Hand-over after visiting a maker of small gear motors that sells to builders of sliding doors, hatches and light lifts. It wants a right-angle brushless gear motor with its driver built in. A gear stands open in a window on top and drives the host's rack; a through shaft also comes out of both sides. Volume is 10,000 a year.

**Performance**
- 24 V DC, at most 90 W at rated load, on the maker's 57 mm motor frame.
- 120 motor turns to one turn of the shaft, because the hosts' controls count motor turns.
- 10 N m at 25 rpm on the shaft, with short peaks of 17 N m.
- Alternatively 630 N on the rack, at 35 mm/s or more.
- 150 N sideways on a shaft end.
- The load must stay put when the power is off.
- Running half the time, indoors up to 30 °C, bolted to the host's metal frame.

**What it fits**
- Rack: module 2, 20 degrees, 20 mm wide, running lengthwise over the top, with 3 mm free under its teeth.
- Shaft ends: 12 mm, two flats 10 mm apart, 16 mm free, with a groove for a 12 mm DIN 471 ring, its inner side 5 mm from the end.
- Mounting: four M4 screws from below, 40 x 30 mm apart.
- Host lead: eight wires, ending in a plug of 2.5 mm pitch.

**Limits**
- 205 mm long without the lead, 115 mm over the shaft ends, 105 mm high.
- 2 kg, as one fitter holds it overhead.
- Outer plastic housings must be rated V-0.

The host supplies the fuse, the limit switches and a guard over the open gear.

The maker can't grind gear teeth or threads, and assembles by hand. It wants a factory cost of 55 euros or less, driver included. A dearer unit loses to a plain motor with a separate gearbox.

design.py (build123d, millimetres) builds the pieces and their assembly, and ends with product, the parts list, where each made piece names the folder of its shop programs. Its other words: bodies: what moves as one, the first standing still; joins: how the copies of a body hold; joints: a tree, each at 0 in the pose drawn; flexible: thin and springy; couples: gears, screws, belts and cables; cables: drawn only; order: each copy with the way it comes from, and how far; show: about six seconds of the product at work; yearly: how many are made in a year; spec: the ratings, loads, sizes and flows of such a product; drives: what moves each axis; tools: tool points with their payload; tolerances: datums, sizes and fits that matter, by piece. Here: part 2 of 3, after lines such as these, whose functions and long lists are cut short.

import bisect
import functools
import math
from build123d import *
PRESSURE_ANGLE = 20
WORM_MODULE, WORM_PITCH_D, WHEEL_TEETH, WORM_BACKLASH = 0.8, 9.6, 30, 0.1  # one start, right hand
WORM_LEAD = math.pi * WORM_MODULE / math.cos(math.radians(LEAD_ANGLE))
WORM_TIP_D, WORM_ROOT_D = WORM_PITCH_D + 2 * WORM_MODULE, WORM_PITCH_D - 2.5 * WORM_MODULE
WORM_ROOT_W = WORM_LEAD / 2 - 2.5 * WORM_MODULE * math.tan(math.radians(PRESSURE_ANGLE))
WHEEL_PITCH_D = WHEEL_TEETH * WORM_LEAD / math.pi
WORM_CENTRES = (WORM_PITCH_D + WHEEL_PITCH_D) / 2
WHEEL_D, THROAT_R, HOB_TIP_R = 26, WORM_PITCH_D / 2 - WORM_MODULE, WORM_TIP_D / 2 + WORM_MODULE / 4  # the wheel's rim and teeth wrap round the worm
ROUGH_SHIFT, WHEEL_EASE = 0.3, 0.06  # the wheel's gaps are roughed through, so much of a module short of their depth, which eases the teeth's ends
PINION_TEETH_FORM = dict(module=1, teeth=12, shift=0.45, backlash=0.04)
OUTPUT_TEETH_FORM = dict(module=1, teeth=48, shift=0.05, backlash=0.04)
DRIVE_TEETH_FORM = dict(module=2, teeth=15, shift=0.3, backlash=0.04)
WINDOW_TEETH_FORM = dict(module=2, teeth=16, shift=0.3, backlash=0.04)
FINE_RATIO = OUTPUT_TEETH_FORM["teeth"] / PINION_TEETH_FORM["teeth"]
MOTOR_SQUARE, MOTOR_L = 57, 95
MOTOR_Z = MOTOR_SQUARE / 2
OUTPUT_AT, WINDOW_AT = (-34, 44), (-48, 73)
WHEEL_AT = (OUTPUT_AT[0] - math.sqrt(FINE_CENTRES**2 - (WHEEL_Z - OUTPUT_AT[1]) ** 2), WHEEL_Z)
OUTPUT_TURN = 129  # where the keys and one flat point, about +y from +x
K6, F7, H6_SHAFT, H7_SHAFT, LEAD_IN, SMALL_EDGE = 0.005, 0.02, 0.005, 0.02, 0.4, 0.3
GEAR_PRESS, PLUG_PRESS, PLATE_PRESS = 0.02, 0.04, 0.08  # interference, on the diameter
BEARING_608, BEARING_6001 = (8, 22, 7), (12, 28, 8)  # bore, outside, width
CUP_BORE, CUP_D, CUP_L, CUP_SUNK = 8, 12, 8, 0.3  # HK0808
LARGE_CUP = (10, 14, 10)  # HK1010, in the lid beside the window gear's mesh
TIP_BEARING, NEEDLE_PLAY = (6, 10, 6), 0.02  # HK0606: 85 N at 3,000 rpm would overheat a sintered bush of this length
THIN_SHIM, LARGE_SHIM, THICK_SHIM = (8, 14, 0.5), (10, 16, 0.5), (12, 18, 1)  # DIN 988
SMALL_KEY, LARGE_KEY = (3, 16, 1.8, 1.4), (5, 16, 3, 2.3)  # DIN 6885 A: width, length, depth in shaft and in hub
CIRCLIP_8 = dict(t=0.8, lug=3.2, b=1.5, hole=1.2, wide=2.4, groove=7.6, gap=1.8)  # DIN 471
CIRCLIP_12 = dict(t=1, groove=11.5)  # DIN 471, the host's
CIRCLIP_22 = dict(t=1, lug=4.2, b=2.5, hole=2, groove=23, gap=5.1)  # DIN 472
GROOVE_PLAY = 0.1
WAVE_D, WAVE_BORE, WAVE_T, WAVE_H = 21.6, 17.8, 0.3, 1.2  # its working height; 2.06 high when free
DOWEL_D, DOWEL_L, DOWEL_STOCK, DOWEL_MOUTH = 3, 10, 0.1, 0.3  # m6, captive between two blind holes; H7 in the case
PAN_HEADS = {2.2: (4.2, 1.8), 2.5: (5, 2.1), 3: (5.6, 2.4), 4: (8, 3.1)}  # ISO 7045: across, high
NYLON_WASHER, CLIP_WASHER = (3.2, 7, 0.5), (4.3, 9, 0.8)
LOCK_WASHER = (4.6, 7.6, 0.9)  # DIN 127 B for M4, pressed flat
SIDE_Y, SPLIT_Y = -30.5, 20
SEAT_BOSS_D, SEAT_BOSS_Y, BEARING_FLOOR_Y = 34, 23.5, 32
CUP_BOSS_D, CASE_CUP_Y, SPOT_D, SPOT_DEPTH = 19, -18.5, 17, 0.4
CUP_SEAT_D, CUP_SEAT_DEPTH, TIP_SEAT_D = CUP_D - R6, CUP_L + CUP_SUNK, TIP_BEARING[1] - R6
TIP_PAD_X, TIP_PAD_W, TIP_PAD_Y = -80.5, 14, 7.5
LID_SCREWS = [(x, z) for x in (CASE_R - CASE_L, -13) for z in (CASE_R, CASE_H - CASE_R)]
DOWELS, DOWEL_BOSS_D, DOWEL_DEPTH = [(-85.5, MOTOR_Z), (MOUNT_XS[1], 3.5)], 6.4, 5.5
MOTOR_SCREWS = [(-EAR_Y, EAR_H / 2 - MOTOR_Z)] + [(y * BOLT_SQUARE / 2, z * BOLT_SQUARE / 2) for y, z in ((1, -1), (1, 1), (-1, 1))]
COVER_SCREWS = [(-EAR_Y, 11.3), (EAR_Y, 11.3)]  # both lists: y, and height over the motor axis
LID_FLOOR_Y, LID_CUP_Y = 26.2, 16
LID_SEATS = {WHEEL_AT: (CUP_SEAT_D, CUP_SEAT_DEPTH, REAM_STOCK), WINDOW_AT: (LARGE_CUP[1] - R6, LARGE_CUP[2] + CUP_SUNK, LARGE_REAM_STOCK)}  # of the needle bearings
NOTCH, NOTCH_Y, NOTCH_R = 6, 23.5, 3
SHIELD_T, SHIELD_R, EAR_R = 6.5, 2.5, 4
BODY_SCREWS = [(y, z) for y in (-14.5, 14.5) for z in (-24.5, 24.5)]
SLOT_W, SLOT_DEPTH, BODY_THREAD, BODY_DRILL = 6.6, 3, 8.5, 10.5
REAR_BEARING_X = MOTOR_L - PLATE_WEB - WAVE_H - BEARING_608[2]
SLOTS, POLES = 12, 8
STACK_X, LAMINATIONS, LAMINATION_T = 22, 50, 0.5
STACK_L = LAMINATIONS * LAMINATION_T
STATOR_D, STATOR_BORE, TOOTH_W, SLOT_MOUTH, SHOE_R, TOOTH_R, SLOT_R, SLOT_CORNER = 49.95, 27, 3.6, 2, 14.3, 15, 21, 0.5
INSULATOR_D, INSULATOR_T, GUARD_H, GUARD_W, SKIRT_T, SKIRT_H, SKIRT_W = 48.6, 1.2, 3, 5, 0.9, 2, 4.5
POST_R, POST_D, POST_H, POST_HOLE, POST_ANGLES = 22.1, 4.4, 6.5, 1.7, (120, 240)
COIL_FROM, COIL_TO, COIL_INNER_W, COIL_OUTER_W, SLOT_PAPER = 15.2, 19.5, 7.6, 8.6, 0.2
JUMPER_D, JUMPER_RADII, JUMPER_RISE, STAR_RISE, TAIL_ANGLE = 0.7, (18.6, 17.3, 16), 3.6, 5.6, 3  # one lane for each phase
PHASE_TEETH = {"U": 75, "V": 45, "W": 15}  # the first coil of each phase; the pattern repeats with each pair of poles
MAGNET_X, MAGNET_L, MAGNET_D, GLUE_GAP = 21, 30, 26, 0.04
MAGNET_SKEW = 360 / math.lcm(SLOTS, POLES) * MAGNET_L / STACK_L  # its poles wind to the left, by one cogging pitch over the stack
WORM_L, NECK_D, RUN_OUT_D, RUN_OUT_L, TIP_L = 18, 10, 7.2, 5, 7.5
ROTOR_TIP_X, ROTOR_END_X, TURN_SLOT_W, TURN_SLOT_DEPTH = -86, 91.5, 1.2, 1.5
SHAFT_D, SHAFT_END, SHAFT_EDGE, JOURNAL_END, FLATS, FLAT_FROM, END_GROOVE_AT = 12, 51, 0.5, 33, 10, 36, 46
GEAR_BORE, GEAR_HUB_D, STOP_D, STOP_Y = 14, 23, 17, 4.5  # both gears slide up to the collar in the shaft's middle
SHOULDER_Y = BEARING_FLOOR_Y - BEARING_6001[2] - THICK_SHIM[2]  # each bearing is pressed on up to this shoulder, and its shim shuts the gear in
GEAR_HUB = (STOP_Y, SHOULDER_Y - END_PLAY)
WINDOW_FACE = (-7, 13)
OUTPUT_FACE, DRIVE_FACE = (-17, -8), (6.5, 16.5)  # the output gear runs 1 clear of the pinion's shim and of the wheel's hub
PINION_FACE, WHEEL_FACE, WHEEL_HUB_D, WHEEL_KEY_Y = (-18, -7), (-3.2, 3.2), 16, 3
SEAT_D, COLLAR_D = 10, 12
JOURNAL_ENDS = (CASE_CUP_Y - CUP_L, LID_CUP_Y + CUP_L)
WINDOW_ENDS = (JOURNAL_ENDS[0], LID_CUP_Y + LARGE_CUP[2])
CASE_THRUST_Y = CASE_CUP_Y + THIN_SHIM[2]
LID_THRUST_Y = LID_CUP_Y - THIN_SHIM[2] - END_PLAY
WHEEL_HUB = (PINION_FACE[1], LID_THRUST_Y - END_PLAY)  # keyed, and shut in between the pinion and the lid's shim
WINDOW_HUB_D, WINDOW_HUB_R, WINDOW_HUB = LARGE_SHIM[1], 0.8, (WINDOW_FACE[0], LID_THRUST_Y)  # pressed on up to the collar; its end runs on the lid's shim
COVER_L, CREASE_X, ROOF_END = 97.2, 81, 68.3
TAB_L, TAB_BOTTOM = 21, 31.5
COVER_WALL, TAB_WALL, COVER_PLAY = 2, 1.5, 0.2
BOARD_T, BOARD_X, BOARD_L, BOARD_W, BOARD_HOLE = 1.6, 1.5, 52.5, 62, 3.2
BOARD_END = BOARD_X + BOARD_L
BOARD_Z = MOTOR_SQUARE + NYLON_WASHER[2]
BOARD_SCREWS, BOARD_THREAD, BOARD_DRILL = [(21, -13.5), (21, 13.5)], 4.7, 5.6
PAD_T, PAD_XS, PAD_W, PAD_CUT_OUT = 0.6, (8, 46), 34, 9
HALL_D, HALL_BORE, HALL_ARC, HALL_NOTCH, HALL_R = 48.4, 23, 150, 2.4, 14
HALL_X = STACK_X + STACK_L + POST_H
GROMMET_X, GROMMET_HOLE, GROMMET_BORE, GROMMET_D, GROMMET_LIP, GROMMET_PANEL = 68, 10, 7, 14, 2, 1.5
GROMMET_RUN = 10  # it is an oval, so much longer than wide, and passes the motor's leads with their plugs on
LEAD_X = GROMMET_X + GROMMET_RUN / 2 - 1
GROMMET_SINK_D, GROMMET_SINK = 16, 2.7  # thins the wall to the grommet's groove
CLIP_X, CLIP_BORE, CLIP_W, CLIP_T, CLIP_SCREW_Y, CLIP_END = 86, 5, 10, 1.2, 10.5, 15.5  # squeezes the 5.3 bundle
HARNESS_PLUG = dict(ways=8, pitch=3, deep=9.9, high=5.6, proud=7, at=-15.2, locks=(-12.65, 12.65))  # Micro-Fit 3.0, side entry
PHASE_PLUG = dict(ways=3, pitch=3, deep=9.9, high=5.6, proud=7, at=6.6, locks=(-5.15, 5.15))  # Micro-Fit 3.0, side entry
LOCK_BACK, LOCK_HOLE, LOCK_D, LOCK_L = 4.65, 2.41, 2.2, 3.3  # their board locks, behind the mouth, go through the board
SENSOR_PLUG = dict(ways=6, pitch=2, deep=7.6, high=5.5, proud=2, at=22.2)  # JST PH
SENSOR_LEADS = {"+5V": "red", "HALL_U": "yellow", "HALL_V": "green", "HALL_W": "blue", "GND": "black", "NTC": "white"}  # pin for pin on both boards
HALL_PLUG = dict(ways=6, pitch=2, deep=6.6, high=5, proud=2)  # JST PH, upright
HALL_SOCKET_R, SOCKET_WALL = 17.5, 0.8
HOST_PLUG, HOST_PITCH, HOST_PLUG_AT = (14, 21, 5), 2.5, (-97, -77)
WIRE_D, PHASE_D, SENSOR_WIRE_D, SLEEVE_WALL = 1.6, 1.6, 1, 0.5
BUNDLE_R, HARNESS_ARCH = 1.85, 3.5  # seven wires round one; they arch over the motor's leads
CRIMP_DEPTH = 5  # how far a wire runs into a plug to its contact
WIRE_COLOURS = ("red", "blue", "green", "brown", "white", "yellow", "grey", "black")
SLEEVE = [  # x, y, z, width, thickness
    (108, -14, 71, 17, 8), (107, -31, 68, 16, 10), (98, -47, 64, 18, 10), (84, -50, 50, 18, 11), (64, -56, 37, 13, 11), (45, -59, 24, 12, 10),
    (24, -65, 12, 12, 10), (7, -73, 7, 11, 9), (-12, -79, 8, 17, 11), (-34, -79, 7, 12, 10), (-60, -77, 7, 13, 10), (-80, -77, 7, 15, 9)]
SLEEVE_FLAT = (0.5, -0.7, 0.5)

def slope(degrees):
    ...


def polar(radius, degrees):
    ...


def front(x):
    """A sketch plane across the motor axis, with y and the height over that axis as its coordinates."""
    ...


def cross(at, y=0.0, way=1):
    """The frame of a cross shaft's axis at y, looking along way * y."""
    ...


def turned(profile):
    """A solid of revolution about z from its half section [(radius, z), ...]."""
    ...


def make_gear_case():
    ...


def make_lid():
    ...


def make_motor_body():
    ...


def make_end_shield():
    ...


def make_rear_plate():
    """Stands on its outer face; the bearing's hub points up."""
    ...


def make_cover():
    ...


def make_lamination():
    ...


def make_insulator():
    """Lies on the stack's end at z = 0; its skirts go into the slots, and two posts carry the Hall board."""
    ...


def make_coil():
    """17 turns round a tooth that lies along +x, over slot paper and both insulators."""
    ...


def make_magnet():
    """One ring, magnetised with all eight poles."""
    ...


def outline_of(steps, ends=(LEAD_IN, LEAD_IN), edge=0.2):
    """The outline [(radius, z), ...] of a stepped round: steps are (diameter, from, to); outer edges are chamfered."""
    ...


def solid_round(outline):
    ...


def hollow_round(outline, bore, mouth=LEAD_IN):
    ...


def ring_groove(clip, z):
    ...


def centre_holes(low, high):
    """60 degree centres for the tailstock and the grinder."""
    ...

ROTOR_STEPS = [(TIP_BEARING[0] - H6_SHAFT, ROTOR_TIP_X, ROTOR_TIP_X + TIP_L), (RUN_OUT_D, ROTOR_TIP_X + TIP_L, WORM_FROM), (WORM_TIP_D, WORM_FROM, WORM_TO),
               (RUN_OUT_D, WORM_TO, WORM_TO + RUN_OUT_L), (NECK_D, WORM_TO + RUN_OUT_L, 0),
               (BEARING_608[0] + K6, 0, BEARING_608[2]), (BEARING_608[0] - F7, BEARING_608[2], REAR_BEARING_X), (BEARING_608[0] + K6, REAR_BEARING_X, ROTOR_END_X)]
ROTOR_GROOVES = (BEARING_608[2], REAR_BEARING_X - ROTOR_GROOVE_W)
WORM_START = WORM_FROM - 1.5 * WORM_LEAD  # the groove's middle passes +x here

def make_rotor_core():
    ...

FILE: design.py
def make_rotor_shaft():
    root, top = WORM_ROOT_D / 2, WORM_TIP_D / 2 + 0.2
    wide = WORM_ROOT_W / 2 + (top - root) * slope(PRESSURE_ANGLE)
    with BuildPart() as turn:
        with BuildLine() as path:
            Helix(WORM_LEAD, WORM_LEAD, WORM_PITCH_D / 2)
        with BuildSketch(Plane.XZ):
            Polygon((root, -WORM_ROOT_W / 2), (top, -wide), (top, wide), (root, WORM_ROOT_W / 2), align=None)
        sweep(path=path.line, is_frenet=True)
    with BuildPart() as shaft:
        add(solid_round(outline_of(ROTOR_STEPS)))
        for k in range(math.ceil(WORM_L / WORM_LEAD) + 2):
            with Locations((0, 0, WORM_START + k * WORM_LEAD)):
                add(turn.part, mode=Mode.SUBTRACT)
        add([ring_groove(CIRCLIP_8, z) for z in ROTOR_GROOVES], mode=Mode.SUBTRACT)
        add(centre_holes(ROTOR_TIP_X, ROTOR_END_X), mode=Mode.SUBTRACT)
        with Locations((0, 0, ROTOR_END_X)):  # for a screwdriver, through the rear plate
            Box(NECK_D, TURN_SLOT_W, 2 * TURN_SLOT_DEPTH, mode=Mode.SUBTRACT)
    return shaft.part


# ================================================================ gears and cross shafts; their z is the product's y
def pitch_d(form):
    return form["module"] * form["teeth"]


def tip_d(form):
    return pitch_d(form) + 2 * form["module"] * (1 + form["shift"])


def tooth_gaps(form):
    """A sketch of all the gaps of an involute gear; a tooth lies on +x."""
    m, z, x = form["module"], form["teeth"], form["shift"]
    r, alpha = pitch_d(form) / 2, math.radians(PRESSURE_ANGLE)
    base, root, top = r * math.cos(alpha), r - m * (1.25 - x), tip_d(form) / 2 + 0.1 * m
    involute = lambda a: math.tan(a) - a
    tooth = (m * (math.pi / 2 + 2 * x * slope(PRESSURE_ANGLE)) - form["backlash"]) / (2 * r)
    gap = lambda radius: math.degrees(math.pi / z - tooth - involute(alpha) + involute(math.acos(min(base / radius, 1))))
    start = max(base, root + 0.4 * m)
    flank = [(q, gap(q)) for q in (start + (top - start) * (k / 5) ** 1.4 for k in range(6))]
    foot = gap(start) - math.degrees(0.25 * m / root)
    with BuildSketch() as one:
        with BuildLine():
            for way in (-1, 1):
                Spline(*[polar(q, way * a) for q, a in flank])
                Line(polar(start, way * gap(start)), polar(root + 0.25 * m, way * gap(start)))
                RadiusArc(polar(root + 0.25 * m, way * gap(start)), polar(root, way * foot), -way * 0.3 * m)
            Line(polar(root, -foot), polar(root, foot))
            ThreePointArc(polar(top, -gap(top)), (top, 0), polar(top, gap(top)))
        make_face()
    with BuildSketch() as gaps:
        with PolarLocations(0, z, 180 / z):
            add(one.sketch)
    return gaps.sketch


def cut_teeth(form, face):
    """What the hob takes out of a blank over the face (from, to)."""
    a, b = face[0] - 0.1, face[1] + 0.1
    with BuildPart() as gaps:
        with BuildSketch(Plane.XY.offset(a)):
            add(tooth_gaps(form))
        extrude(amount=b - a)
    return gaps.part


def wheel_flank(z, way):
    """One flank of the worm wheel's gap on +x, from root to tip, in the section at z: the curve that the worm's own section there rolls out."""
    worm_r, wheel_r, rise = WORM_PITCH_D / 2, WHEEL_PITCH_D / 2, WORM_LEAD / (2 * math.pi)
    play = WORM_BACKLASH / 2 + WHEEL_EASE * (z / WHEEL_FACE[1]) ** 8
    thread = lambda h: rise * math.atan2(z, h) + way * (WORM_LEAD / 4 + play - (math.hypot(h, z) - worm_r) * slope(PRESSURE_ANGLE))
    tip, foot = math.sqrt(HOB_TIP_R**2 - z**2), THROAT_R - 0.15
    root = min(WORM_CENTRES - tip, wheel_r - WORM_MODULE * (1.25 - ROUGH_SHIFT))
    points = [polar(root, math.degrees((thread(tip) - way * (WORM_CENTRES - tip - root) / 4) / wheel_r))]
    for h in (tip + (foot - tip) * k / 5 for k in range(6)):
        lean = -rise * z / (h**2 + z**2) - way * slope(PRESSURE_ANGLE) * h / math.hypot(h, z)
        x, y = WORM_CENTRES - h, (worm_r - h) / lean  # where they touch: the flank's normal passes through the pitch point
        points.append(polar(math.hypot(x, y), math.degrees(math.atan2(y, x) - (y - thread(h)) / wheel_r)))
    return points


def wheel_gap(sections=9):
    """What a hob of the worm's own size takes out as it sinks into the rim: the flanks touch the worm along lines across the whole face."""
    a, b = WHEEL_FACE[0] - 0.1, WHEEL_FACE[1] + 0.1
    with BuildPart() as gap:
        for z in (a + (b - a) * k / (sections - 1) for k in range(sections)):
            left, right = wheel_flank(z, -1), wheel_flank(z, 1)
            with BuildSketch(Plane.XY.offset(z)):
                with BuildLine():
                    Polyline(left[1], left[0], right[0], right[1])
                    Spline(*right[1:])
                    Line(right[-1], left[-1])
                    Spline(*left[:0:-1])
                make_face()
        loft()
    return gap.part


def hub_keyway(key, bore):
    with BuildPart() as way:
        Box(bore / 2 + key[3], key[0], 2 * SHAFT_END, align=(Align.MIN, Align.CENTER, Align.CENTER))
    return way.part


def shaft_keyway(key, d, z):
    with BuildPart() as way:
        with BuildSketch(Plane.YZ.offset(d / 2 - key[2])):
            with Locations((0, z)):
                SlotOverall(key[1], key[0], rotation=90)
        extrude(amount=key[0])
    return way.part


WHEEL_STEPS = [(WHEEL_HUB_D, WHEEL_HUB[0], WHEEL_FACE[0]), (WHEEL_D, *WHEEL_FACE), (WHEEL_HUB_D, WHEEL_FACE[1], WHEEL_HUB[1])]
OUTPUT_GEAR_STEPS = [(GEAR_HUB_D, -GEAR_HUB[1], OUTPUT_FACE[0]), (tip_d(OUTPUT_TEETH_FORM), *OUTPUT_FACE), (GEAR_HUB_D, OUTPUT_FACE[1], -GEAR_HUB[0])]
DRIVE_GEAR_STEPS = [(GEAR_HUB_D, GEAR_HUB[0], DRIVE_FACE[0]), (tip_d(DRIVE_TEETH_FORM), *DRIVE_FACE), (GEAR_HUB_D, DRIVE_FACE[1], GEAR_HUB[1])]
WINDOW_GEAR_STEPS = [(tip_d(WINDOW_TEETH_FORM), *WINDOW_FACE), (WINDOW_HUB_D, WINDOW_FACE[1], WINDOW_HUB[1])]
PINION_STEPS = [(CUP_BORE - H6_SHAFT, JOURNAL_ENDS[0], CASE_THRUST_Y), (tip_d(PINION_TEETH_FORM), *PINION_FACE), (SEAT_D + K6, PINION_FACE[1], LID_THRUST_Y), (CUP_BORE - H6_SHAFT, LID_THRUST_Y, JOURNAL_ENDS[1])]
WINDOW_SHAFT_STEPS = [(CUP_BORE - H6_SHAFT, WINDOW_ENDS[0], CASE_THRUST_Y), (COLLAR_D, CASE_THRUST_Y, WINDOW_HUB[0]), (SEAT_D + GEAR_PRESS, *WINDOW_HUB), (LARGE_CUP[0] - H6_SHAFT, WINDOW_HUB[1], WINDOW_ENDS[1])]
OUTPUT_HALF = [(GEAR_BORE - H6_SHAFT, STOP_Y, SHOULDER_Y), (SHAFT_D + K6, SHOULDER_Y, JOURNAL_END), (SHAFT_D - H7_SHAFT, JOURNAL_END, SHAFT_END)]
OUTPUT_STEPS = [*[(d, -b, -a) for d, a, b in OUTPUT_HALF[::-1]], (STOP_D, -STOP_Y, STOP_Y), *OUTPUT_HALF]
RING_W = CIRCLIP_12["t"] + GROOVE_PLAY
OUTPUT_GROOVES = (-END_GROOVE_AT - RING_W, END_GROOVE_AT)
KEY_PLACES = (-sum(GEAR_HUB) / 2, sum(GEAR_HUB) / 2)


def gear(steps, form, face, bore, key=None):
    with BuildPart() as wheel:
        add(hollow_round(outline_of(steps, edge=SMALL_EDGE), bore))
        add(cut_teeth(form, face), mode=Mode.SUBTRACT)
        if key:
            add(hub_keyway(key, bore), mode=Mode.SUBTRACT)
    return wheel.part


def make_worm_wheel():
    gap = wheel_gap()
    with BuildPart() as wheel:
        add(hollow_round(outline_of(WHEEL_STEPS, edge=SMALL_EDGE), SEAT_D))
        Torus(WORM_CENTRES, THROAT_R, mode=Mode.SUBTRACT)  # the throat
        with PolarLocations(0, WHEEL_TEETH, 180 / WHEEL_TEETH):
            add(gap, mode=Mode.SUBTRACT)
        add(hub_keyway(SMALL_KEY, SEAT_D), mode=Mode.SUBTRACT)
    return wheel.part


def make_output_gear():
    return gear(OUTPUT_GEAR_STEPS, OUTPUT_TEETH_FORM, OUTPUT_FACE, GEAR_BORE, LARGE_KEY)


def make_drive_gear():
    return gear(DRIVE_GEAR_STEPS, DRIVE_TEETH_FORM, DRIVE_FACE, GEAR_BORE, LARGE_KEY)


def make_window_gear():
    with BuildPart() as wheel:
        add(gear(WINDOW_GEAR_STEPS, WINDOW_TEETH_FORM, WINDOW_FACE, SEAT_D))
        fillet(wheel.edges().filter_by(GeomType.CIRCLE).sort_by_distance((WINDOW_HUB_D / 2, 0, WINDOW_FACE[1]))[0], WINDOW_HUB_R)
    return wheel.part


def make_pinion_shaft():
    with BuildPart() as shaft:
        add(solid_round(outline_of(PINION_STEPS)))
        add(cut_teeth(PINION_TEETH_FORM, PINION_FACE), mode=Mode.SUBTRACT)
        add(shaft_keyway(SMALL_KEY, SEAT_D, WHEEL_KEY_Y), mode=Mode.SUBTRACT)
        add(centre_holes(*JOURNAL_ENDS), mode=Mode.SUBTRACT)
    return shaft.part


def make_window_shaft():
    with BuildPart() as shaft:
        add(solid_round(outline_of(WINDOW_SHAFT_STEPS)))
        add(centre_holes(*WINDOW_ENDS), mode=Mode.SUBTRACT)
    return shaft.part


def make_output_shaft():
    with BuildPart() as shaft:
        add(solid_round(outline_of(OUTPUT_STEPS, ends=(SHAFT_EDGE, SHAFT_EDGE))))
        add([ring_groove(CIRCLIP_12, z) for z in OUTPUT_GROOVES], mode=Mode.SUBTRACT)  # DIN 471, to hold the host's pinions
        add([shaft_keyway(LARGE_KEY, GEAR_BORE, z) for z in KEY_PLACES], mode=Mode.SUBTRACT)
        with Locations(*[(x * (FLATS + SHAFT_D) / 2, 0, z * SHAFT_END) for x in (-1, 1) for z in (-1, 1)]):
            Box(SHAFT_D, SHAFT_D, 2 * (SHAFT_END - FLAT_FROM), mode=Mode.SUBTRACT)
    return shaft.part


# ================================================================ boards and pad
def make_driver_board():
    """Has the product's x and y."""
    with BuildPart() as board:
        with BuildSketch():
            with Locations((BOARD_X + BOARD_L / 2, 0)):
                Rectangle(BOARD_L, BOARD_W)
            with Locations(*BOARD_SCREWS):
                Circle(BOARD_HOLE / 2, mode=Mode.SUBTRACT)
            with Locations(*[(BOARD_END - LOCK_BACK, plug["at"] + y) for plug in (HARNESS_PLUG, PHASE_PLUG) for y in plug["locks"]]):
                Circle(LOCK_HOLE / 2, mode=Mode.SUBTRACT)
        extrude(amount=BOARD_T)
    return board.part


def hall_outline():
    """A ring sector about -x with a notch for each screw."""
    with BuildSketch() as outline:
        Circle(HALL_D / 2)
        Circle(HALL_BORE / 2, mode=Mode.SUBTRACT)
        Polygon((0, 0), polar(HALL_D, 180 - HALL_ARC / 2), (-2 * HALL_D, 0), polar(HALL_D, 180 + HALL_ARC / 2), align=None, mode=Mode.INTERSECT)
        for angle in POST_ANGLES:
            with Locations(polar(POST_R + HALL_NOTCH, angle)):
                SlotCenterToCenter(2 * HALL_NOTCH, HALL_NOTCH, rotation=angle, mode=Mode.SUBTRACT)
    return outline.sketch


def make_hall_board():
    with BuildPart() as board:
        with BuildSketch():
            add(hall_outline())
        extrude(amount=BOARD_T)
    return board.part


def pad_points():
    """The thermal pad's outline, (x, y, corner radius), with a bay for each spacer."""
    (x0, x1), half, bay = PAD_XS, PAD_W / 2, PAD_CUT_OUT / 2
    x, y = BOARD_SCREWS[1]
    upper = [(x1, half, 2), (x + bay, half, 1), (x + bay, y - bay, 3), (x - bay, y - bay, 3), (x - bay, half, 1), (x0, half, 2)]
    return upper + [(x, -y, r) for x, y, r in upper[::-1]]


def make_thermal_pad():
    with BuildPart() as pad:
        with BuildSketch() as outline:
            Polygon(*[p[:2] for p in pad_points()], align=None)
            for x, y, r in pad_points():
                fillet(outline.vertices().sort_by_distance((x, y, 0))[0], r)
        extrude(amount=PAD_T)
    return pad.part


# ================================================================ bought parts
def tube(bore, d, length, edge=0.0):
    with BuildPart() as part:
        with BuildSketch():
            Circle(d / 2)
            Circle(bore / 2, mode=Mode.SUBTRACT)
        extrude(amount=length)
        if edge:
            chamfer(part.edges().filter_by(GeomType.CIRCLE), edge)
    return part.part


def ball_track(size, play=0.0):
    """The ring that the balls sweep."""
    bore, d, width = size
    with BuildPart() as track:
        with Locations((0, 0, width / 2)):
            Torus((bore + d) / 4, 0.28 * (d - bore) / 2 + play)
    return track.part


def make_inner_ring(size):
    bore, d, width = size
    with BuildPart() as inner:
        add(tube(bore, bore + 0.32 * (d - bore), width, 0.2))
        add(ball_track(size, 0.02), mode=Mode.SUBTRACT)
    return inner.part


def make_outer_ring(size):
    """With the balls and both seals, which lie 0.3 below the faces."""
    bore, d, width = size
    ring = 0.16 * (d - bore)
    seal, race, r = bore / 2 + ring + 0.03, d / 2 - ring, d / 2
    with BuildPart() as outer:
        add(turned([(seal, 0.3), (race, 0.3), (race, 0), (r - 0.3, 0), (r, 0.3), (r, width - 0.3), (r - 0.3, width), (race, width), (race, width - 0.3), (seal, width - 0.3)]))
        add(ball_track(size))
    return outer.part


def make_needle_bearing(bore, d, length):
    return tube(bore + NEEDLE_PLAY, d, length, SMALL_EDGE)


def make_lock_washer():
    bore, d, thick = LOCK_WASHER
    with BuildPart() as washer:
        add(tube(bore, d, thick))
        with Locations(Location((d / 2, 0, thick / 2), (30, 0, 0))):  # the slanting split
            Box(d / 2, 0.3, 4 * thick, mode=Mode.SUBTRACT)
    return washer.part


def make_shim(size):
    return tube(size[0] + 0.06, size[1], size[2])


def make_key(size):
    with BuildPart() as key:
        with BuildSketch():
            SlotOverall(size[1], size[0])
        extrude(amount=size[0])
        chamfer(key.faces().sort_by(Axis.Z)[0].edges() + key.faces().sort_by(Axis.Z)[-1].edges(), 0.2)
    return key.part


def make_shaft_circlip(t, lug, b, hole, wide, groove, gap):
    inner, across = groove / 2, gap / 2 + wide / 2
    with BuildPart() as ring:
        with BuildSketch() as flat:
            with Locations((0, 0.2 * b)):
                Circle(inner + 0.8 * b)
            with Locations((-across, -0.6 * inner), (across, -0.6 * inner)):
                Rectangle(wide, inner + lug, align=(Align.CENTER, Align.MAX))
            Circle(inner + lug, mode=Mode.INTERSECT)
            Circle(inner, mode=Mode.SUBTRACT)
            Rectangle(gap, inner + 2 * lug, align=(Align.CENTER, Align.MAX), mode=Mode.SUBTRACT)
            fillet(flat.vertices(), 0.15 * b)
            down = math.sqrt((inner + lug - hole) ** 2 - across**2)
            with Locations((-across, -down), (across, -down)):
                Circle(hole / 2, mode=Mode.SUBTRACT)
        extrude(amount=t)
    return ring.part


def make_bore_circlip(t, lug, b, hole, groove, gap):
    outer = groove / 2
    reach, across = outer - lug + hole, gap / 2 + hole
    turn = math.asin(across / reach)
    with BuildPart() as ring:
        with BuildSketch() as flat:
            Circle(outer + b)
            with Locations((0, -0.2 * b)):
                Circle(outer - 0.8 * b, mode=Mode.SUBTRACT)
            with Locations(Location((0, 0, 0), (0, 0, math.degrees(turn)))):
                with Locations((-gap / 4, -outer)):
                    Rectangle(2 * hole + gap / 2, 2 * lug)
            mirror(about=Plane.YZ)
            Circle(outer, mode=Mode.INTERSECT)
            Rectangle(gap, 2 * outer, align=(Align.CENTER, Align.MAX), mode=Mode.SUBTRACT)
            fillet(flat.vertices(), 0.2 * b)
            with Locations(*[(way * across, -reach * math.cos(turn)) for way in (-1, 1)]):
                Circle(hole / 2, mode=Mode.SUBTRACT)
        extrude(amount=t)
    return ring.part


def make_wave_washer():
    wave = (WAVE_H - WAVE_T) / 2
    rims = [Edge.make_spline([(*polar(d / 2, a), wave + wave * math.cos(math.radians(3 * a))) for a in range(0, 360, 10)], periodic=True) for d in (WAVE_BORE, WAVE_D)]
    with BuildPart() as washer:
        extrude(Face.make_surface_from_curves(*rims), amount=WAVE_T, dir=(0, 0, 1))
    return washer.part


def make_dowel():
    return solid_round(outline_of([(DOWEL_D, 0, DOWEL_L)], ends=(0.3, 0.3)))


def make_pan_screw(d, length, tip=None):
    across, high = PAN_HEADS[d]
    narrow, lead = tip or (0.77 * d, 0.12 * d)
    with BuildPart() as screw:
        with BuildSketch(Plane.XZ):
            with BuildLine():
                Polyline((0.28 * across, high), (0, high), (0, -length), (narrow / 2, -length), (d / 2, lead - length), (d / 2, 0), (across / 2, 0), (across / 2, 0.42 * high))
                RadiusArc((across / 2, 0.42 * high), (0.28 * across, high), -0.7 * high)
            make_face()
        revolve(axis=Axis.Z)
        for turn in (0, 90):  # cross recess
            with BuildSketch(Plane.XZ.rotated((0, 0, turn))):
                Polygon((-0.27 * across, high), (-0.08 * across, 0.25 * high), (0.08 * across, 0.25 * high), (0.27 * across, high), align=None)
            extrude(amount=0.055 * across, both=True, mode=Mode.SUBTRACT)
    return screw.part


def make_grommet():
    with BuildPart() as grommet:
        for z, wide, high in ((0, GROMMET_D, GROMMET_LIP), (-GROMMET_PANEL, GROMMET_HOLE, GROMMET_PANEL), (-GROMMET_PANEL - GROMMET_LIP, GROMMET_D, GROMMET_LIP)):
            with BuildSketch(Plane.XY.offset(z)):
                SlotCenterToCenter(GROMMET_RUN, wide)
                SlotCenterToCenter(GROMMET_RUN, GROMMET_BORE, mode=Mode.SUBTRACT)
            extrude(amount=high)
        rims = grommet.edges().group_by(Axis.Z)
        fillet(rims[0] + rims[-1], 0.4 * GROMMET_LIP)
    return grommet.part


def make_p_clip():
    r, b = (CLIP_BORE + CLIP_T) / 2, 1 + CLIP_T / 2
    loop, leg = r + CLIP_T / 2, 1.5 * CLIP_T + 0.2
    fall = math.asin((loop - leg - b) / (r + b))
    bend = (r + b) * math.cos(fall)
    with BuildPart() as band:
        with BuildLine(Plane.XZ) as path:
            Line((CLIP_END, CLIP_T / 2), (0, CLIP_T / 2))
            CenterArc((0, loop), r, -90, -270 - math.degrees(fall))
            CenterArc((bend, leg + b), b, 180 - math.degrees(fall), 90 + math.degrees(fall))
            Line((bend, leg), (CLIP_END, leg))
        with BuildSketch(Plane(origin=(CLIP_END, 0, CLIP_T / 2), x_dir=(0, 1, 0), z_dir=(-1, 0, 0))):
            Rectangle(CLIP_W, CLIP_T)
        sweep(path=path.line)
        with Locations((CLIP_SCREW_Y, 0)):
            Cylinder(2.2, CLIP_W, mode=Mode.SUBTRACT)
        fillet(band.edges().filter_by(Axis.Z).group_by(Axis.X)[-1], 0.4 * CLIP_W)
    return band.part


def socket_width(ways, pitch, **_):
    return (ways + 1) * pitch + 0.6


def make_socket(ways, pitch, deep, high, locks=(), **_):
    """A shrouded header with a keying slot; it stands on z = 0 with its mouth at x = 0, open toward +x."""
    wide = socket_width(ways, pitch)
    with BuildPart() as socket:
        Box(deep, wide, high, align=(Align.MAX, Align.CENTER, Align.MIN))
        with Locations((0, 0, high / 2)):
            Box(2 * (deep - 2), wide - 2 * SOCKET_WALL, high - 2 * SOCKET_WALL, mode=Mode.SUBTRACT)
        with Locations((0, 0, high)):
            Box(2 * (deep - 2), pitch, high, mode=Mode.SUBTRACT)
        for y in locks:
            with Locations((-LOCK_BACK, y)):
                Cylinder(LOCK_D / 2, LOCK_L, align=(Align.CENTER, Align.CENTER, Align.MAX))
    return socket.part


def make_plug(ways, pitch, deep, high, proud, **_):
    """The crimp housing as it sits in its socket, with its key."""
    wide = socket_width(ways, pitch) - 2 * SOCKET_WALL + PLUG_PRESS
    with BuildPart() as plug:
        with Locations((2 - deep, 0, high / 2)):
            Box(deep - 2 + proud, wide, high - 2 * SOCKET_WALL, align=(Align.MIN, Align.CENTER, Align.CENTER))
            Box(deep - 2 + proud, pitch - 0.2, high / 2, align=(Align.MIN, Align.CENTER, Align.MIN))
    return plug.part


def make_host_plug():
    """Eight ways; the wires come in at x = 0."""
    long, wide, high = HOST_PLUG
    with BuildPart() as plug:
        Box(long, wide, high, align=(Align.MAX, Align.CENTER, Align.MIN))
        with Locations((-1, 0, high)):  # latch
            Box(long - 3, 2.5 * HOST_PITCH, 1.5, align=(Align.MAX, Align.CENTER, Align.MIN))
        with Locations((-long, 0, high / 2)):
            with GridLocations(0, HOST_PITCH, 1, len(WIRE_COLOURS)):
                Box(long, 1.2, 1.2, mode=Mode.SUBTRACT)
    return plug.part


@functools.cache
def sleeve_sections(count):
    """Planes across the sleeve at even steps, x along its width, each with that width and the thickness."""
    path = Edge.make_spline([Vector(row[:3]) for row in SLEEVE])
    places = [path.param_at_point(Vector(row[:3])) for row in SLEEVE]
    sections = []
    for t in (k / (count - 1) for k in range(count)):
        k = min(bisect.bisect(places, t), len(SLEEVE) - 1)
        share = (t - places[k - 1]) / (places[k] - places[k - 1])
        frame = Plane(path @ t, x_dir=(path % t).cross(Vector(SLEEVE_FLAT)), z_dir=path % t)
        sections.append((frame, *(a + (b - a) * share for a, b in zip(SLEEVE[k - 1][3:], SLEEVE[k][3:]))))
    return sections


def make_sleeve():
    """Loose PVC sleeving, pressed flat where it bends."""
    def skin(wall):
        quarters = lambda wide, thick: [Edge.make_ellipse(wide / 2 - wall, thick / 2 - wall, start_angle=a, end_angle=a + 90) for a in range(0, 360, 90)]
        return Solid.make_loft([frame * Wire(quarters(wide, thick)) for frame, wide, thick in sleeve_sections(30)])
    with BuildPart() as sleeve:
        add(skin(0))
        add(skin(SLEEVE_WALL), mode=Mode.SUBTRACT)
    return sleeve.part


# ================================================================ where things stand
def on_motor(x=0.0, turn=0.0, way=1, at=(0, 0)):
    """On the motor axis, or beside it, at x; the piece's z looks along way * x."""
    return front(x).location * Location(at) * Rot(0, 0, turn) * Rot(90 - 90 * way, 0, 0)


def on_cross(at, y=0.0, turn=0.0, way=1):
    return cross(at, y, way).location * Rot(0, 0, turn)


def on_keyway(at, turn, key, d, y):
    return on_cross(at, y, turn) * Plane((d / 2 - key[2], 0, 0), x_dir=(0, 0, 1), z_dir=(1, 0, 0)).location


def meshed(form, at, other):
    """The turn at which the gear at 'at' meshes with the other, which sits on the through shaft."""
    line = math.degrees(math.atan2(OUTPUT_AT[1] - at[1], at[0] - OUTPUT_AT[0]))
    return (line + 180 + (180 - (OUTPUT_TURN - line) * other["teeth"]) / form["teeth"]) % (360 / form["teeth"])


WINDOW_TURN = meshed(WINDOW_TEETH_FORM, WINDOW_AT, DRIVE_TEETH_FORM)
WHEEL_TURN = meshed(PINION_TEETH_FORM, WHEEL_AT, OUTPUT_TEETH_FORM)
ROTOR_TURN = (90 - 360 * (WHEEL_AT[0] - WORM_START) / WORM_LEAD + (WHEEL_TURN - 90) * WHEEL_TEETH) % 360
BOARD_TOP = BOARD_Z + BOARD_T
CLIP_LEGS = 2 * CLIP_T + 0.2
HALL_SOCKET = on_motor(HALL_X + BOARD_T + HALL_PLUG["deep"], at=(HALL_PLUG["high"] / 2 - HALL_SOCKET_R, 0)) * Rot(0, -90, 0)


def board_socket(plug):
    return Location((BOARD_END, plug["at"], BOARD_TOP))


def terminal(plug, k):
    """Where wire k leaves a plug on the driver board."""
    return [BOARD_END + plug["proud"], plug["at"] + (k - (plug["ways"] - 1) / 2) * plug["pitch"], BOARD_TOP + plug["high"] / 2]


def cable(d, colour, points):
    return {"d": d, "finish": f"{colour} plastic", "through": [["frame", [round(v, 2) for v in at], [round(v, 3) for v in way]] for at, way in points]}


def harness_wire(k):
    across, up = polar(BUNDLE_R, 180 + (k + 1) // 2 * (-1) ** k * 360 / 7) if k < 7 else (0, 0)
    start, bundle = terminal(HARNESS_PLUG, k), (across, MOTOR_SQUARE + CLIP_T + CLIP_BORE / 2 + up)
    clip = [CLIP_X - CLIP_W / 2, *bundle]
    middle = [(a + b) / 2 + lift for a, b, lift in zip(start, clip, (0, 0, HARNESS_ARCH))]
    swing = 2 * math.atan2(clip[1] - start[1], clip[0] - start[0])
    points = [([BOARD_END - CRIMP_DEPTH, *start[1:]], (1, 0, 0)), (start, (1, 0, 0)), (middle, (math.cos(swing), math.sin(swing), 0)), (clip, (1, 0, 0)), ([COVER_L - COVER_WALL, *bundle], (1, 0, 0))]
    points += [(frame.from_local_coords((-across, -up)), frame.z_dir) for frame, *_ in sleeve_sections(18)]
    end = [HOST_PLUG_AT[0], HOST_PLUG_AT[1] + (3.5 - k) * HOST_PITCH, HOST_PLUG[2] / 2]
    return cable(WIRE_D, WIRE_COLOURS[k], points + [(end, (-1, 0, 0)), ([end[0] - CRIMP_DEPTH, *end[1:]], (-1, 0, 0))])


def phase_lead(k):
    y, z = polar((COIL_FROM + COIL_TO) / 2, PHASE_TEETH["UVW"[k]])
    x, across = LEAD_X - 1.4 + 0.7 * abs(k - 1), 1.7 * (k - 1)
    start = [STACK_X + STACK_L + INSULATOR_T + (COIL_INNER_W - TOOTH_W) / 2, y, MOTOR_Z + z]
    return cable(PHASE_D, ("yellow", "green", "blue")[k], [
        (start, (1, 0, 0)), ([x - 10, (y + across) / 2, MOTOR_Z + (min(z, 12) + 12) / 2], (1, -0.03 * y, 0)), ([x, across, MOTOR_SQUARE - 7], (0, 0, 1)),
        ([x, across + 0.3, MOTOR_SQUARE - 2.5], (-0.1, 0.25, 1)), (terminal(PHASE_PLUG, k), (-1, 0, 0))])


def winding_link(first, last, lanes, rise, tail=-1):
    """The wire from one coil to another, over their front ends; lanes are the radii at which it leaves and arrives, tail the end that it joins."""
    a, b = ((k + 0.5) * 360 / SLOTS + way * TAIL_ANGLE for k, way in ((first, 1), (last, tail)))
    crown, steps = STACK_X - INSULATOR_T - (COIL_INNER_W - TOOTH_W) / 2, 2 * (last - first)
    points = []
    for n in range(steps + 1):
        angle, end = a + (b - a) * n / steps, (n == steps) - (n == 0)
        y, z = polar(lanes[0] + (lanes[1] - lanes[0]) * n / steps, angle)
        points.append(([crown - rise * (not end), y, MOTOR_Z + z], (end, 0, 0) if end else (0, *polar(1, angle + 90))))
    return {**cable(JUMPER_D, "", points), "finish": "copper"}


def winding():
    """Every third coil is in series, and the last three meet in the star point."""
    jumpers = [winding_link(k, k + 3, [JUMPER_RADII[k % 3]] * 2, JUMPER_RISE) for k in range(SLOTS - 3)]
    return jumpers + [winding_link(k, k + 1, JUMPER_RADII[k % 3:], STAR_RISE, tail=1) for k in (SLOTS - 3, SLOTS - 2)]


def sensor_lead(k):
    place = k - (len(SENSOR_LEADS) - 1) / 2
    x, across = LEAD_X + 2.6 - 0.25 * place**2, 1.05 * place
    start = [HALL_X + BOARD_T + HALL_PLUG["deep"] + HALL_PLUG["proud"], -HALL_SOCKET_R, MOTOR_Z - place * HALL_PLUG["pitch"]]
    end = terminal(SENSOR_PLUG, k)
    return cable(SENSOR_WIRE_D, list(SENSOR_LEADS.values())[k], [
        (start, (1, 0, 0)), ([x - 1, across - 13, start[2] + 8], (0.2, 0.7, 0.7)), ([x, across, MOTOR_SQUARE - 7], (0, 0, 1)), ([x, across, MOTOR_SQUARE - 2], (0, 0, 1)),
        ([LEAD_X + place, across + 10, MOTOR_SQUARE + 7 - place], (-0.4, 1, 0)), (end, (-1, 0, 0))])


def copies(name, *numbers):
    return [f"{name}-{n}" for n in (numbers if len(numbers) > 1 else range(1, numbers[0] + 1))]


def put(names, way=None, travel=None, **more):
    return {"put": [names] if isinstance(names, str) else names, **({"from": way, "travel": travel} if way else {}), **more}


def rings(name, n):
    return [f"{name} inner ring-{n}", f"{name} outer ring-{n}"]


if __name__ == "__main__":
    lamination, insulator, coil = make_lamination(), make_insulator(), make_coil()
    rotor_inner, rotor_outer = make_inner_ring(BEARING_608), make_outer_ring(BEARING_608)
    output_inner, output_outer = make_inner_ring(BEARING_6001), make_outer_ring(BEARING_6001)
    cup, thin_shim, thick_shim, dowel = make_needle_bearing(CUP_BORE, CUP_D, CUP_L), make_shim(THIN_SHIM), make_shim(THICK_SHIM), make_dowel()
    gear_key, spacer_washer = make_key(LARGE_KEY), tube(*NYLON_WASHER)
    lock_washer = make_lock_washer()
    lid_screw, motor_screw, cover_screw, board_screw = make_pan_screw(4, 12), make_pan_screw(3, 10), make_pan_screw(2.5, 25), make_pan_screw(3, 6)

    hall_screw, rotor_circlip = make_pan_screw(2.2, 6.5, tip=(0.4, 1.76)), make_shaft_circlip(**CIRCLIP_8)
    bearing_places = (-BEARING_FLOOR_Y, BEARING_FLOOR_Y - BEARING_6001[2])
    assembly = Compound(children=[
        Location() * make_gear_case(),  # Gear case-1
        Location() * make_lid(),  # Lid-1
        Location() * make_cover(),  # Cover-1
        on_motor() * make_motor_body(),  # Motor body-1
        on_motor() * make_end_shield(),  # End shield-1
        on_motor(MOTOR_L, way=-1) * make_rear_plate(),  # Rear plate-1
        *[on_motor(STACK_X + k * LAMINATION_T) * lamination for k in range(LAMINATIONS)],  # Lamination
        on_motor(STACK_X, way=-1) * insulator,  # Insulator-1
        on_motor(STACK_X + STACK_L) * insulator,  # Insulator-2
        *[on_motor(STACK_X + STACK_L / 2, (k + 0.5) * 360 / SLOTS) * coil for k in range(SLOTS)],  # Coil
        on_motor(HALL_X) * make_hall_board(),  # Hall board-1
        *[on_motor(HALL_X + BOARD_T, at=polar(POST_R, angle)) * hall_screw for angle in POST_ANGLES],  # Hall screw
        HALL_SOCKET * make_socket(**HALL_PLUG),  # Hall socket-1
        HALL_SOCKET * make_plug(**HALL_PLUG),  # Hall plug-1
        on_motor(turn=ROTOR_TURN) * make_rotor_shaft(),  # Rotor shaft-1
        on_motor() * make_rotor_core(),  # Rotor core-1
        on_motor(MAGNET_X) * make_magnet(),  # Magnet-1
        *[on_motor(x) * rotor_inner for x in (0, REAR_BEARING_X)],  # Rotor bearing inner ring
        *[on_motor(x) * rotor_outer for x in (0, REAR_BEARING_X)],  # Rotor bearing outer ring
        *[on_motor(x, way=way) * rotor_circlip for x, way in ((BEARING_608[2], 1), (REAR_BEARING_X, -1))],  # Rotor circlip
        on_motor(way=-1) * make_bore_circlip(**CIRCLIP_22),  # Bearing circlip-1
        on_motor(REAR_BEARING_X + BEARING_608[2]) * make_wave_washer(),  # Wave washer-1
        on_motor(TIP_PAD_X, way=-1) * make_needle_bearing(*TIP_BEARING),  # Tip bearing-1
        on_cross(WHEEL_AT, turn=WHEEL_TURN) * make_pinion_shaft(),  # Pinion shaft-1
        on_cross(WHEEL_AT, turn=WHEEL_TURN) * make_worm_wheel(),  # Worm wheel-1
        on_keyway(WHEEL_AT, WHEEL_TURN, SMALL_KEY, SEAT_D, WHEEL_KEY_Y) * make_key(SMALL_KEY),  # Wheel key-1
        on_cross(OUTPUT_AT, turn=OUTPUT_TURN) * make_output_shaft(),  # Output shaft-1
        on_cross(OUTPUT_AT, turn=OUTPUT_TURN) * make_output_gear(),  # Output gear-1
        on_cross(OUTPUT_AT, turn=OUTPUT_TURN) * make_drive_gear(),  # Drive gear-1
        *[on_keyway(OUTPUT_AT, OUTPUT_TURN, LARGE_KEY, GEAR_BORE, y) * gear_key for y in KEY_PLACES],  # Gear key
        *[on_cross(OUTPUT_AT, way * SHOULDER_Y, way=way) * thick_shim for way in (-1, 1)],  # Bearing shim
        *[on_cross(OUTPUT_AT, y) * output_inner for y in bearing_places],  # Output bearing inner ring
        *[on_cross(OUTPUT_AT, y) * output_outer for y in bearing_places],  # Output bearing outer ring
        on_cross(WINDOW_AT) * make_window_shaft(),  # Window shaft-1
        on_cross(WINDOW_AT, turn=WINDOW_TURN) * make_window_gear(),  # Window gear-1
        *[on_cross(at, y + way * CUP_SUNK, way=way) * cup for at, y, way in ((WHEEL_AT, CASE_CUP_Y, -1), (WINDOW_AT, CASE_CUP_Y, -1), (WHEEL_AT, LID_CUP_Y, 1))],  # Needle bearing
        on_cross(WINDOW_AT, LID_CUP_Y + CUP_SUNK) * make_needle_bearing(*LARGE_CUP),  # Large needle bearing-1
        *[on_cross(at, y, way=way) * thin_shim for at, y, way in ((WHEEL_AT, CASE_THRUST_Y, -1), (WINDOW_AT, CASE_THRUST_Y, -1), (WHEEL_AT, LID_THRUST_Y, 1))],  # Thrust shim
        on_cross(WINDOW_AT, LID_THRUST_Y) * make_shim(LARGE_SHIM),  # Large thrust shim-1
        *[on_cross(at, SPLIT_Y - DOWEL_DEPTH) * dowel for at in DOWELS],  # Dowel
        *[on_cross(at, NOTCH_Y) * lock_washer for at in LID_SCREWS],  # Lock washer
        *[on_cross(at, NOTCH_Y + LOCK_WASHER[2]) * lid_screw for at in LID_SCREWS],  # Lid screw
        *[on_motor(SHIELD_T, at=at) * motor_screw for at in MOTOR_SCREWS],  # Motor screw
        *[on_motor(SLOT_DEPTH, way=-1, at=at) * motor_screw for at in BODY_SCREWS],  # Body screw
        *[on_motor(TAB_L, at=at) * cover_screw for at in COVER_SCREWS],  # Cover screw
        Location((GROMMET_X, 0, MOTOR_SQUARE - GROMMET_SINK)) * make_grommet(),  # Grommet-1
        Location((0, 0, MOTOR_SQUARE)) * make_thermal_pad(),  # Thermal pad-1
        *[Location((*at, MOTOR_SQUARE)) * spacer_washer for at in BOARD_SCREWS],  # Board washer
        Location((0, 0, BOARD_Z)) * make_driver_board(),  # Driver board-1
        *[Location((*at, BOARD_TOP)) * board_screw for at in BOARD_SCREWS],  # Board screw
        board_socket(HARNESS_PLUG) * make_socket(**HARNESS_PLUG),  # Harness socket-1
        board_socket(HARNESS_PLUG) * make_plug(**HARNESS_PLUG),  # Harness plug-1
        board_socket(PHASE_PLUG) * make_socket(**PHASE_PLUG),  # Phase socket-1
        board_socket(PHASE_PLUG) * make_plug(**PHASE_PLUG),  # Phase plug-1
        board_socket(SENSOR_PLUG) * make_socket(**SENSOR_PLUG),  # Sensor socket-1
        board_socket(SENSOR_PLUG) * make_plug(**SENSOR_PLUG),  # Sensor plug-1
        Location((CLIP_X, 0, MOTOR_SQUARE), (0, 0, 90)) * make_p_clip(),  # Cable clip-1
        Location((CLIP_X, CLIP_SCREW_Y, MOTOR_SQUARE + CLIP_LEGS)) * tube(*CLIP_WASHER),  # Clip washer-1
        Location((CLIP_X, CLIP_SCREW_Y, MOTOR_SQUARE + CLIP_LEGS + CLIP_WASHER[2])) * make_pan_screw(4, 10),  # Clip screw-1
        Location() * make_sleeve(),  # Sleeve-1
        Location((*HOST_PLUG_AT, 0)) * make_host_plug(),  # Host plug-1
    ])

AFT, FORE, LID_SIDE, CASE_SIDE, ABOVE = [1, 0, 0], [-1, 0, 0], [0, 1, 0], [0, -1, 0], [0, 0, 1]
CASE_CUPS, LID_CUPS = copies("Needle bearing", 1, 2), ["Needle bearing-3", "Large needle bearing-1"]
CASTING = {"material": "aluminium A380", "finish": "blasted aluminium"}
GEAR_STEEL = {"material": "case-hardening steel 16MnCr5", "finish": "steel"}
NYLON = {"material": "nylon", "finish": "white plastic"}
NEEDLES = {"material": "bearing steel 100Cr6", "finish": "steel"}  # cup and needles are drawn as one ring
CLIP_STEEL = {"material": "spring steel", "finish": "blackened spring steel"}


def key_way(turn):
    x, y = polar(1, turn)
    return [x, 0, -y]


product = {
    "name": "Right-angle brushless gear motor, 57 frame, 24 V, 120:1, with gear window",
    "yearly": 10000,
    "pieces": {
        "Gear case": {"folder": "gear_case", **CASTING},
        "Lid": {"folder": "lid", **CASTING},
        "End shield": {"folder": "end_shield", **CASTING},
        "Rear plate": {"folder": "rear_plate", **CASTING},
        "Motor body": {"folder": "motor_body", "material": "aluminium 6063-T6", "finish": "blasted aluminium"},
        "Cover": {"folder": "cover", "material": "ABS V0", "finish": "#2c2d30 plastic"},
        "Lamination": {"folder": "lamination", "material": "electrical steel M400-50A", "finish": "steel"},
        "Insulator": {"folder": "insulator", "material": "PA6-GF30", "finish": "white plastic"},
        "Rotor shaft": {"folder": "rotor_shaft", "material": "alloy steel 42CrMo4", "finish": "steel"},
        "Rotor core": {"folder": "rotor_core", "material": "free-cutting steel 11SMnPb30", "finish": "steel"},
        "Worm wheel": {"folder": "worm_wheel", "material": "phosphor bronze", "finish": "bronze"},
        "Pinion shaft": {"folder": "pinion_shaft", **GEAR_STEEL},
        "Output gear": {"folder": "output_gear", **GEAR_STEEL},
        "Drive gear": {"folder": "drive_gear", **GEAR_STEEL},
        "Window gear": {"folder": "window_gear", **GEAR_STEEL, "finish": "#5c5240 oiled steel"},
        "Window shaft": {"folder": "window_shaft", **GEAR_STEEL},
        "Output shaft": {"folder": "output_shaft", "material": "alloy steel 42CrMo4", "finish": "steel"},
        "Driver board": {"folder": "driver_board", "material": "FR4", "finish": "green"},
        "Hall board": {"folder": "hall_board", "material": "FR4", "finish": "green"},
        "Thermal pad": {"folder": "thermal_pad", "material": "silicone", "finish": "grey rubber"},
        "Coil": {"bought": "enamelled copper winding wire 0.63 mm, 17 turns over slot paper, star-connected", "material": "copper", "finish": "copper", "grams": 3.9},  # its turns are drawn as one solid
        "Magnet": {"bought": f"neodymium ring magnet N35SH, 26 x 21 x 30, radially oriented, 8 poles, skewed {MAGNET_SKEW:g} degrees, left hand", "material": "neodymium", "finish": "nickel", "grams": 41},
        "Rotor bearing inner ring": {"bought": "BEARING 608"},  # all four bearings are sealed (2RS); balls and seals are drawn with the outer ring
        "Rotor bearing outer ring": {"bought": "BEARING 608"},
        "Output bearing inner ring": {"bought": "BEARING 6001"},
        "Output bearing outer ring": {"bought": "BEARING 6001"},
        "Tip bearing": {"bought": "drawn cup needle bearing HK0606, 6 x 10 x 6", **NEEDLES, "grams": 1.5},
        "Needle bearing": {"bought": "drawn cup needle bearing HK0808, 8 x 12 x 8", **NEEDLES, "grams": 2.7},
        "Large needle bearing": {"bought": "drawn cup needle bearing HK1010, 10 x 14 x 10", **NEEDLES, "grams": 4.1},
        "Thrust shim": {"bought": "shim ring 8 x 14 x 0.5, steel, DIN 988", "material": "steel strip, cold rolled", "finish": "steel", "grams": 0.4},
        "Large thrust shim": {"bought": "shim ring 10 x 16 x 0.5, steel, DIN 988", "material": "steel strip, cold rolled", "finish": "steel", "grams": 0.48},
        "Bearing shim": {"bought": "shim ring 12 x 18 x 1, steel, DIN 988", "material": "steel strip, cold rolled", "finish": "steel", "grams": 1.1},
        "Wheel key": {"bought": "parallel key DIN6885 A 3 x 3 x 16, steel C45", "material": "steel C45", "finish": "bright steel", "grams": 1.08},
        "Gear key": {"bought": "parallel key DIN6885 A 5 x 5 x 16, steel C45", "material": "steel C45", "finish": "bright steel", "grams": 2.9},
        "Rotor circlip": {"bought": "shaft circlip DIN 471 8 x 0.8, groove 7.6 x 0.9", **CLIP_STEEL, "grams": 0.2},
        "Bearing circlip": {"bought": "bore circlip DIN 472 22 x 1, groove 23 x 1.1", **CLIP_STEEL, "grams": 1.1},
        "Wave washer": {"bought": "wave spring washer for bearing 608, 21.6 x 17.8 x 0.3, 30 N", **CLIP_STEEL, "grams": 0.28, "flexible": True},
        "Dowel": {"bought": "ISO2338 3x10"},
        "Lid screw": {"bought": "ISO7045 M4x12 with nylon locking patch", "finish": "nickel"},
        "Motor screw": {"bought": "ISO7045 M3x10 with nylon locking patch", "finish": "nickel"},
        "Body screw": {"bought": "ISO7045 M3x10 with nylon locking patch", "finish": "nickel"},
        "Cover screw": {"bought": "ISO7045 M2.5x25 with nylon locking patch", "finish": "nickel"},
        "Board screw": {"bought": "ISO7045 M3x6 with nylon locking patch", "finish": "nickel"},
        "Clip screw": {"bought": "ISO7045 M4x10 with nylon locking patch", "finish": "nickel"},
        "Hall screw": {"bought": "TAPPING 2.2x6.5"},
        "Lock washer": {"bought": "spring lock washer M4, DIN 127 B, 4.1 x 7.6 x 0.9", "material": "zinc steel", "finish": "zinc steel", "grams": 0.19},
        "Board washer": {"bought": "NYLON M3"},
        "Clip washer": {"bought": "ISO7089 M4"},
        "Grommet": {"bought": "oval rubber grommet for a 10 x 20 slot, opening 7 x 17, 1.5 mm panel", "material": "rubber", "finish": "black rubber", "grams": 1, "flexible": True},
        "Cable clip": {"bought": "nylon P-clip 5 mm, 10 wide, M4, black", "material": "nylon", "finish": "black plastic", "grams": 0.6, "flexible": True},
        "Harness socket": {"bought": "board header Micro-Fit 3.0 43650-0810, side entry, board locks, 8 ways, 5.5 A", **NYLON, "finish": "black plastic", "grams": 2.2},
        "Harness plug": {"bought": "crimp housing Micro-Fit 3.0 43645-0800, 8 ways, 20 AWG, 5.5 A", **NYLON, "finish": "black plastic", "grams": 2.2},
        "Phase socket": {"bought": "board header Micro-Fit 3.0 43650-0310, side entry, board locks, 3 ways, 6.5 A", **NYLON, "finish": "black plastic", "grams": 1},
        "Phase plug": {"bought": "crimp housing Micro-Fit 3.0 43645-0300, 3 ways, 20 AWG, 6.5 A", **NYLON, "finish": "black plastic", "grams": 0.9},
        "Sensor socket": {"bought": "board header JST S6B-PH-SM4, 6 ways, 2 A", **NYLON, "grams": 0.6},
        "Sensor plug": {"bought": "crimp housing JST PHR-6, 6 ways, 2 A", **NYLON, "grams": 0.3},
        "Hall socket": {"bought": "board header JST B6B-PH-SM4, 6 ways, 2 A", **NYLON, "grams": 0.6},
        "Hall plug": {"bought": "crimp housing JST PHR-6 for the upright header, 6 ways, 2 A", **NYLON, "grams": 0.3},
        "Host plug": {"bought": "24 V DC power and signal plug, latching, 8 ways, 2.5 mm pitch, 4 A a way", **NYLON, "grams": 1.6},
        "Sleeve": {"bought": "PVC cable sleeving 14 mm, 105 C, 240 long", "material": "soft PVC", "finish": "#1c1c20 plastic", "grams": 7, "flexible": True},
    },
    "bodies": {
        "frame": ["Gear case-1"],
        "rotor": ["Rotor shaft-1", "Rotor core-1", *copies("Rotor circlip", 2), "Magnet-1", *copies("Rotor bearing inner ring", 2)],
        "wheel shaft": ["Pinion shaft-1", "Worm wheel-1", "Wheel key-1", *copies("Thrust shim", 1, 3)],
        "output": ["Output shaft-1", "Output gear-1", "Drive gear-1", *copies("Gear key", 2), *copies("Bearing shim", 2), *copies("Output bearing inner ring", 2)],
        "window gear": ["Window shaft-1", "Window gear-1", "Thrust shim-2", "Large thrust shim-1"],
    },
    "joins": [
        ["Rear plate-1", "Motor body-1", "press"], ["Tip bearing-1", "Gear case-1", "press"],
        *[[cup, "Gear case-1", "press"] for cup in CASE_CUPS], *[[cup, "Lid-1", "press"] for cup in LID_CUPS],
        *[[dowel, "Gear case-1", "press"] for dowel in copies("Dowel", 2)],
        *[[sheet, "Motor body-1", "glue"] for sheet in copies("Lamination", LAMINATIONS)],
        *[[f"Lamination-{n}", f"Lamination-{n + 1}", "glue"] for n in range(1, LAMINATIONS)],  # bonding varnish
        *[[coil, end, "tie"] for coil in copies("Coil", SLOTS) for end in copies("Insulator", 2)],  # wound on tight, then varnished
        ["Rotor core-1", "Rotor shaft-1", "glue"], ["Magnet-1", "Rotor core-1", "glue"],
        *[[ring, "Rotor shaft-1", "press"] for ring in copies("Rotor bearing inner ring", 2)],
        *[[ring, "Output shaft-1", "press"] for ring in copies("Output bearing inner ring", 2)],
        ["Window gear-1", "Window shaft-1", "press"],
        *[[clip, "Rotor shaft-1", "snap"] for clip in copies("Rotor circlip", 2)], ["Bearing circlip-1", "End shield-1", "snap"], ["Grommet-1", "Motor body-1", "snap"],
        *[[f"{lead} socket-1", "Hall board-1" if lead == "Hall" else "Driver board-1", "solder"] for lead in ("Harness", "Phase", "Sensor", "Hall")],
        *[[f"{lead} plug-1", f"{lead} socket-1", "press"] for lead in ("Harness", "Phase", "Sensor", "Hall")],  # they hold by their contacts and a latch or friction lock
    ],
    "tolerances": {  # R6 for the cross shafts' drawn cups
        "Gear case": {"features": [{"at": [x, CASE_CUP_Y - CUP_SEAT_DEPTH / 2, z], "d": CUP_SEAT_D, "size": "H6"} for x, z in (WHEEL_AT, WINDOW_AT)]},
        "Lid": {"features": [{"at": [x, LID_CUP_Y + depth / 2, z], "d": d, "size": "H6"} for (x, z), (d, depth, _) in LID_SEATS.items()]},
    },
    "joints": [
        {"name": "output", "type": "hinge", "on": "frame", "moves": "output", "at": [OUTPUT_AT[0], 0, OUTPUT_AT[1]], "axis": LID_SIDE},
        {"name": "window gear", "type": "hinge", "on": "frame", "moves": "window gear", "at": [WINDOW_AT[0], 0, WINDOW_AT[1]], "axis": LID_SIDE},
        {"name": "wheel shaft", "type": "hinge", "on": "frame", "moves": "wheel shaft", "at": [WHEEL_AT[0], 0, WHEEL_AT[1]], "axis": LID_SIDE},
        {"name": "rotor", "type": "hinge", "on": "frame", "moves": "rotor", "at": [0, 0, MOTOR_Z], "axis": AFT},
    ],
    "couples": [  # power runs from the rotor to the through shaft and on to the window gear; the ratios are counted from the output
        {"follows": "window gear", "drive": "output", "ratio": -DRIVE_TEETH_FORM["teeth"] / WINDOW_TEETH_FORM["teeth"], "between": ["Window gear-1", "Drive gear-1"]},
        {"follows": "wheel shaft", "drive": "output", "ratio": -FINE_RATIO, "between": ["Pinion shaft-1", "Output gear-1"]},
        {"follows": "rotor", "drive": "wheel shaft", "ratio": WHEEL_TEETH, "between": ["Rotor shaft-1", "Worm wheel-1"]},
    ],
    # 0.2 N m at 3,000 rpm and 3.7 A, 0.35 N m at the 6.4 A limit; 120:1 at 42% or more in all. A start under rated load, at 29%, takes 0.29 N m.
    # The rack has its own rating: 630 N at 36 mm/s, from 10.2 N m at 23 rpm. The throated wheel's flanks bear about 350 MPa at rated load (DIN 3996; its bronze allows 425).
    # The shorted winding stops the rotor, and the worm holds the load at rest; it may creep under vibration.
    # The host bolts the underside to its metal frame with four M4, and guards the window. Rated load is for 50% duty on that frame, which takes half of the
    # 31 W of mean loss: the housing warms by about 35 K. Standing free it bears 25% duty; beyond that the thermistor stops it.
    "drives": [{"joint": "output", "by": ["Lamination-25", "Rotor core-1"], "rated": 10, "peak": 17, "speed": 150, "brake": False}],
    "tools": [{"on": "Output shaft-1", "at": [OUTPUT_AT[0], -(FLAT_FROM + SHAFT_END) / 2, OUTPUT_AT[1]], "payload_kg": 15}],  # the 150 N that a shaft end is rated for across its axis
    # 24 V, 3.7 A rated and 6.4 A for a start: from the host's fuse and emergency stop, by the red and blue (plus) and grey and black (0 V) wires, through the board's fuse and polarity MOSFET to the bridge.
    # 5 V, 30 mA: from the controller's regulator on the driver board to its comparators and the three Hall latches, by the red and black sensor leads.
    # Motor: three phase leads from the bridge of six MOSFETs, each through four coils to the star point. The controller switches a stall off after 3 s.
    # Hall latches: three sensor leads to the controller's comparators. Thermistor beside the coils: the white sensor lead to a comparator, which stops the motor at 80 C.
    # Braking: the low MOSFETs short the winding when the enable drops, and when the supply falls under 18 V, on the charge of the bulk capacitors.
    # Host's signals: green speed pulses (12 a motor turn, open drain, held low on a fault), brown speed command (PWM), white direction, yellow enable. No fan or button of its own.
    "cables": [*[harness_wire(k) for k in range(len(WIRE_COLOURS))], *[phase_lead(k) for k in range(3)], *winding(), *[sensor_lead(k) for k in range(len(SENSOR_LEADS))]],
    "order": [
        {"group": "hall", "steps": [put("Hall board-1"), put("Hall socket-1", AFT, 10)]},
        {"group": "stator", "steps": [
            put("Insulator-1"), *[put(sheet, AFT, 5) for sheet in copies("Lamination", LAMINATIONS)], put("Insulator-2", AFT, 10),
            put(copies("Coil", SLOTS), in_place="wound"), put("@hall", AFT, 10), put(copies("Hall screw", 2), AFT, 12)]},
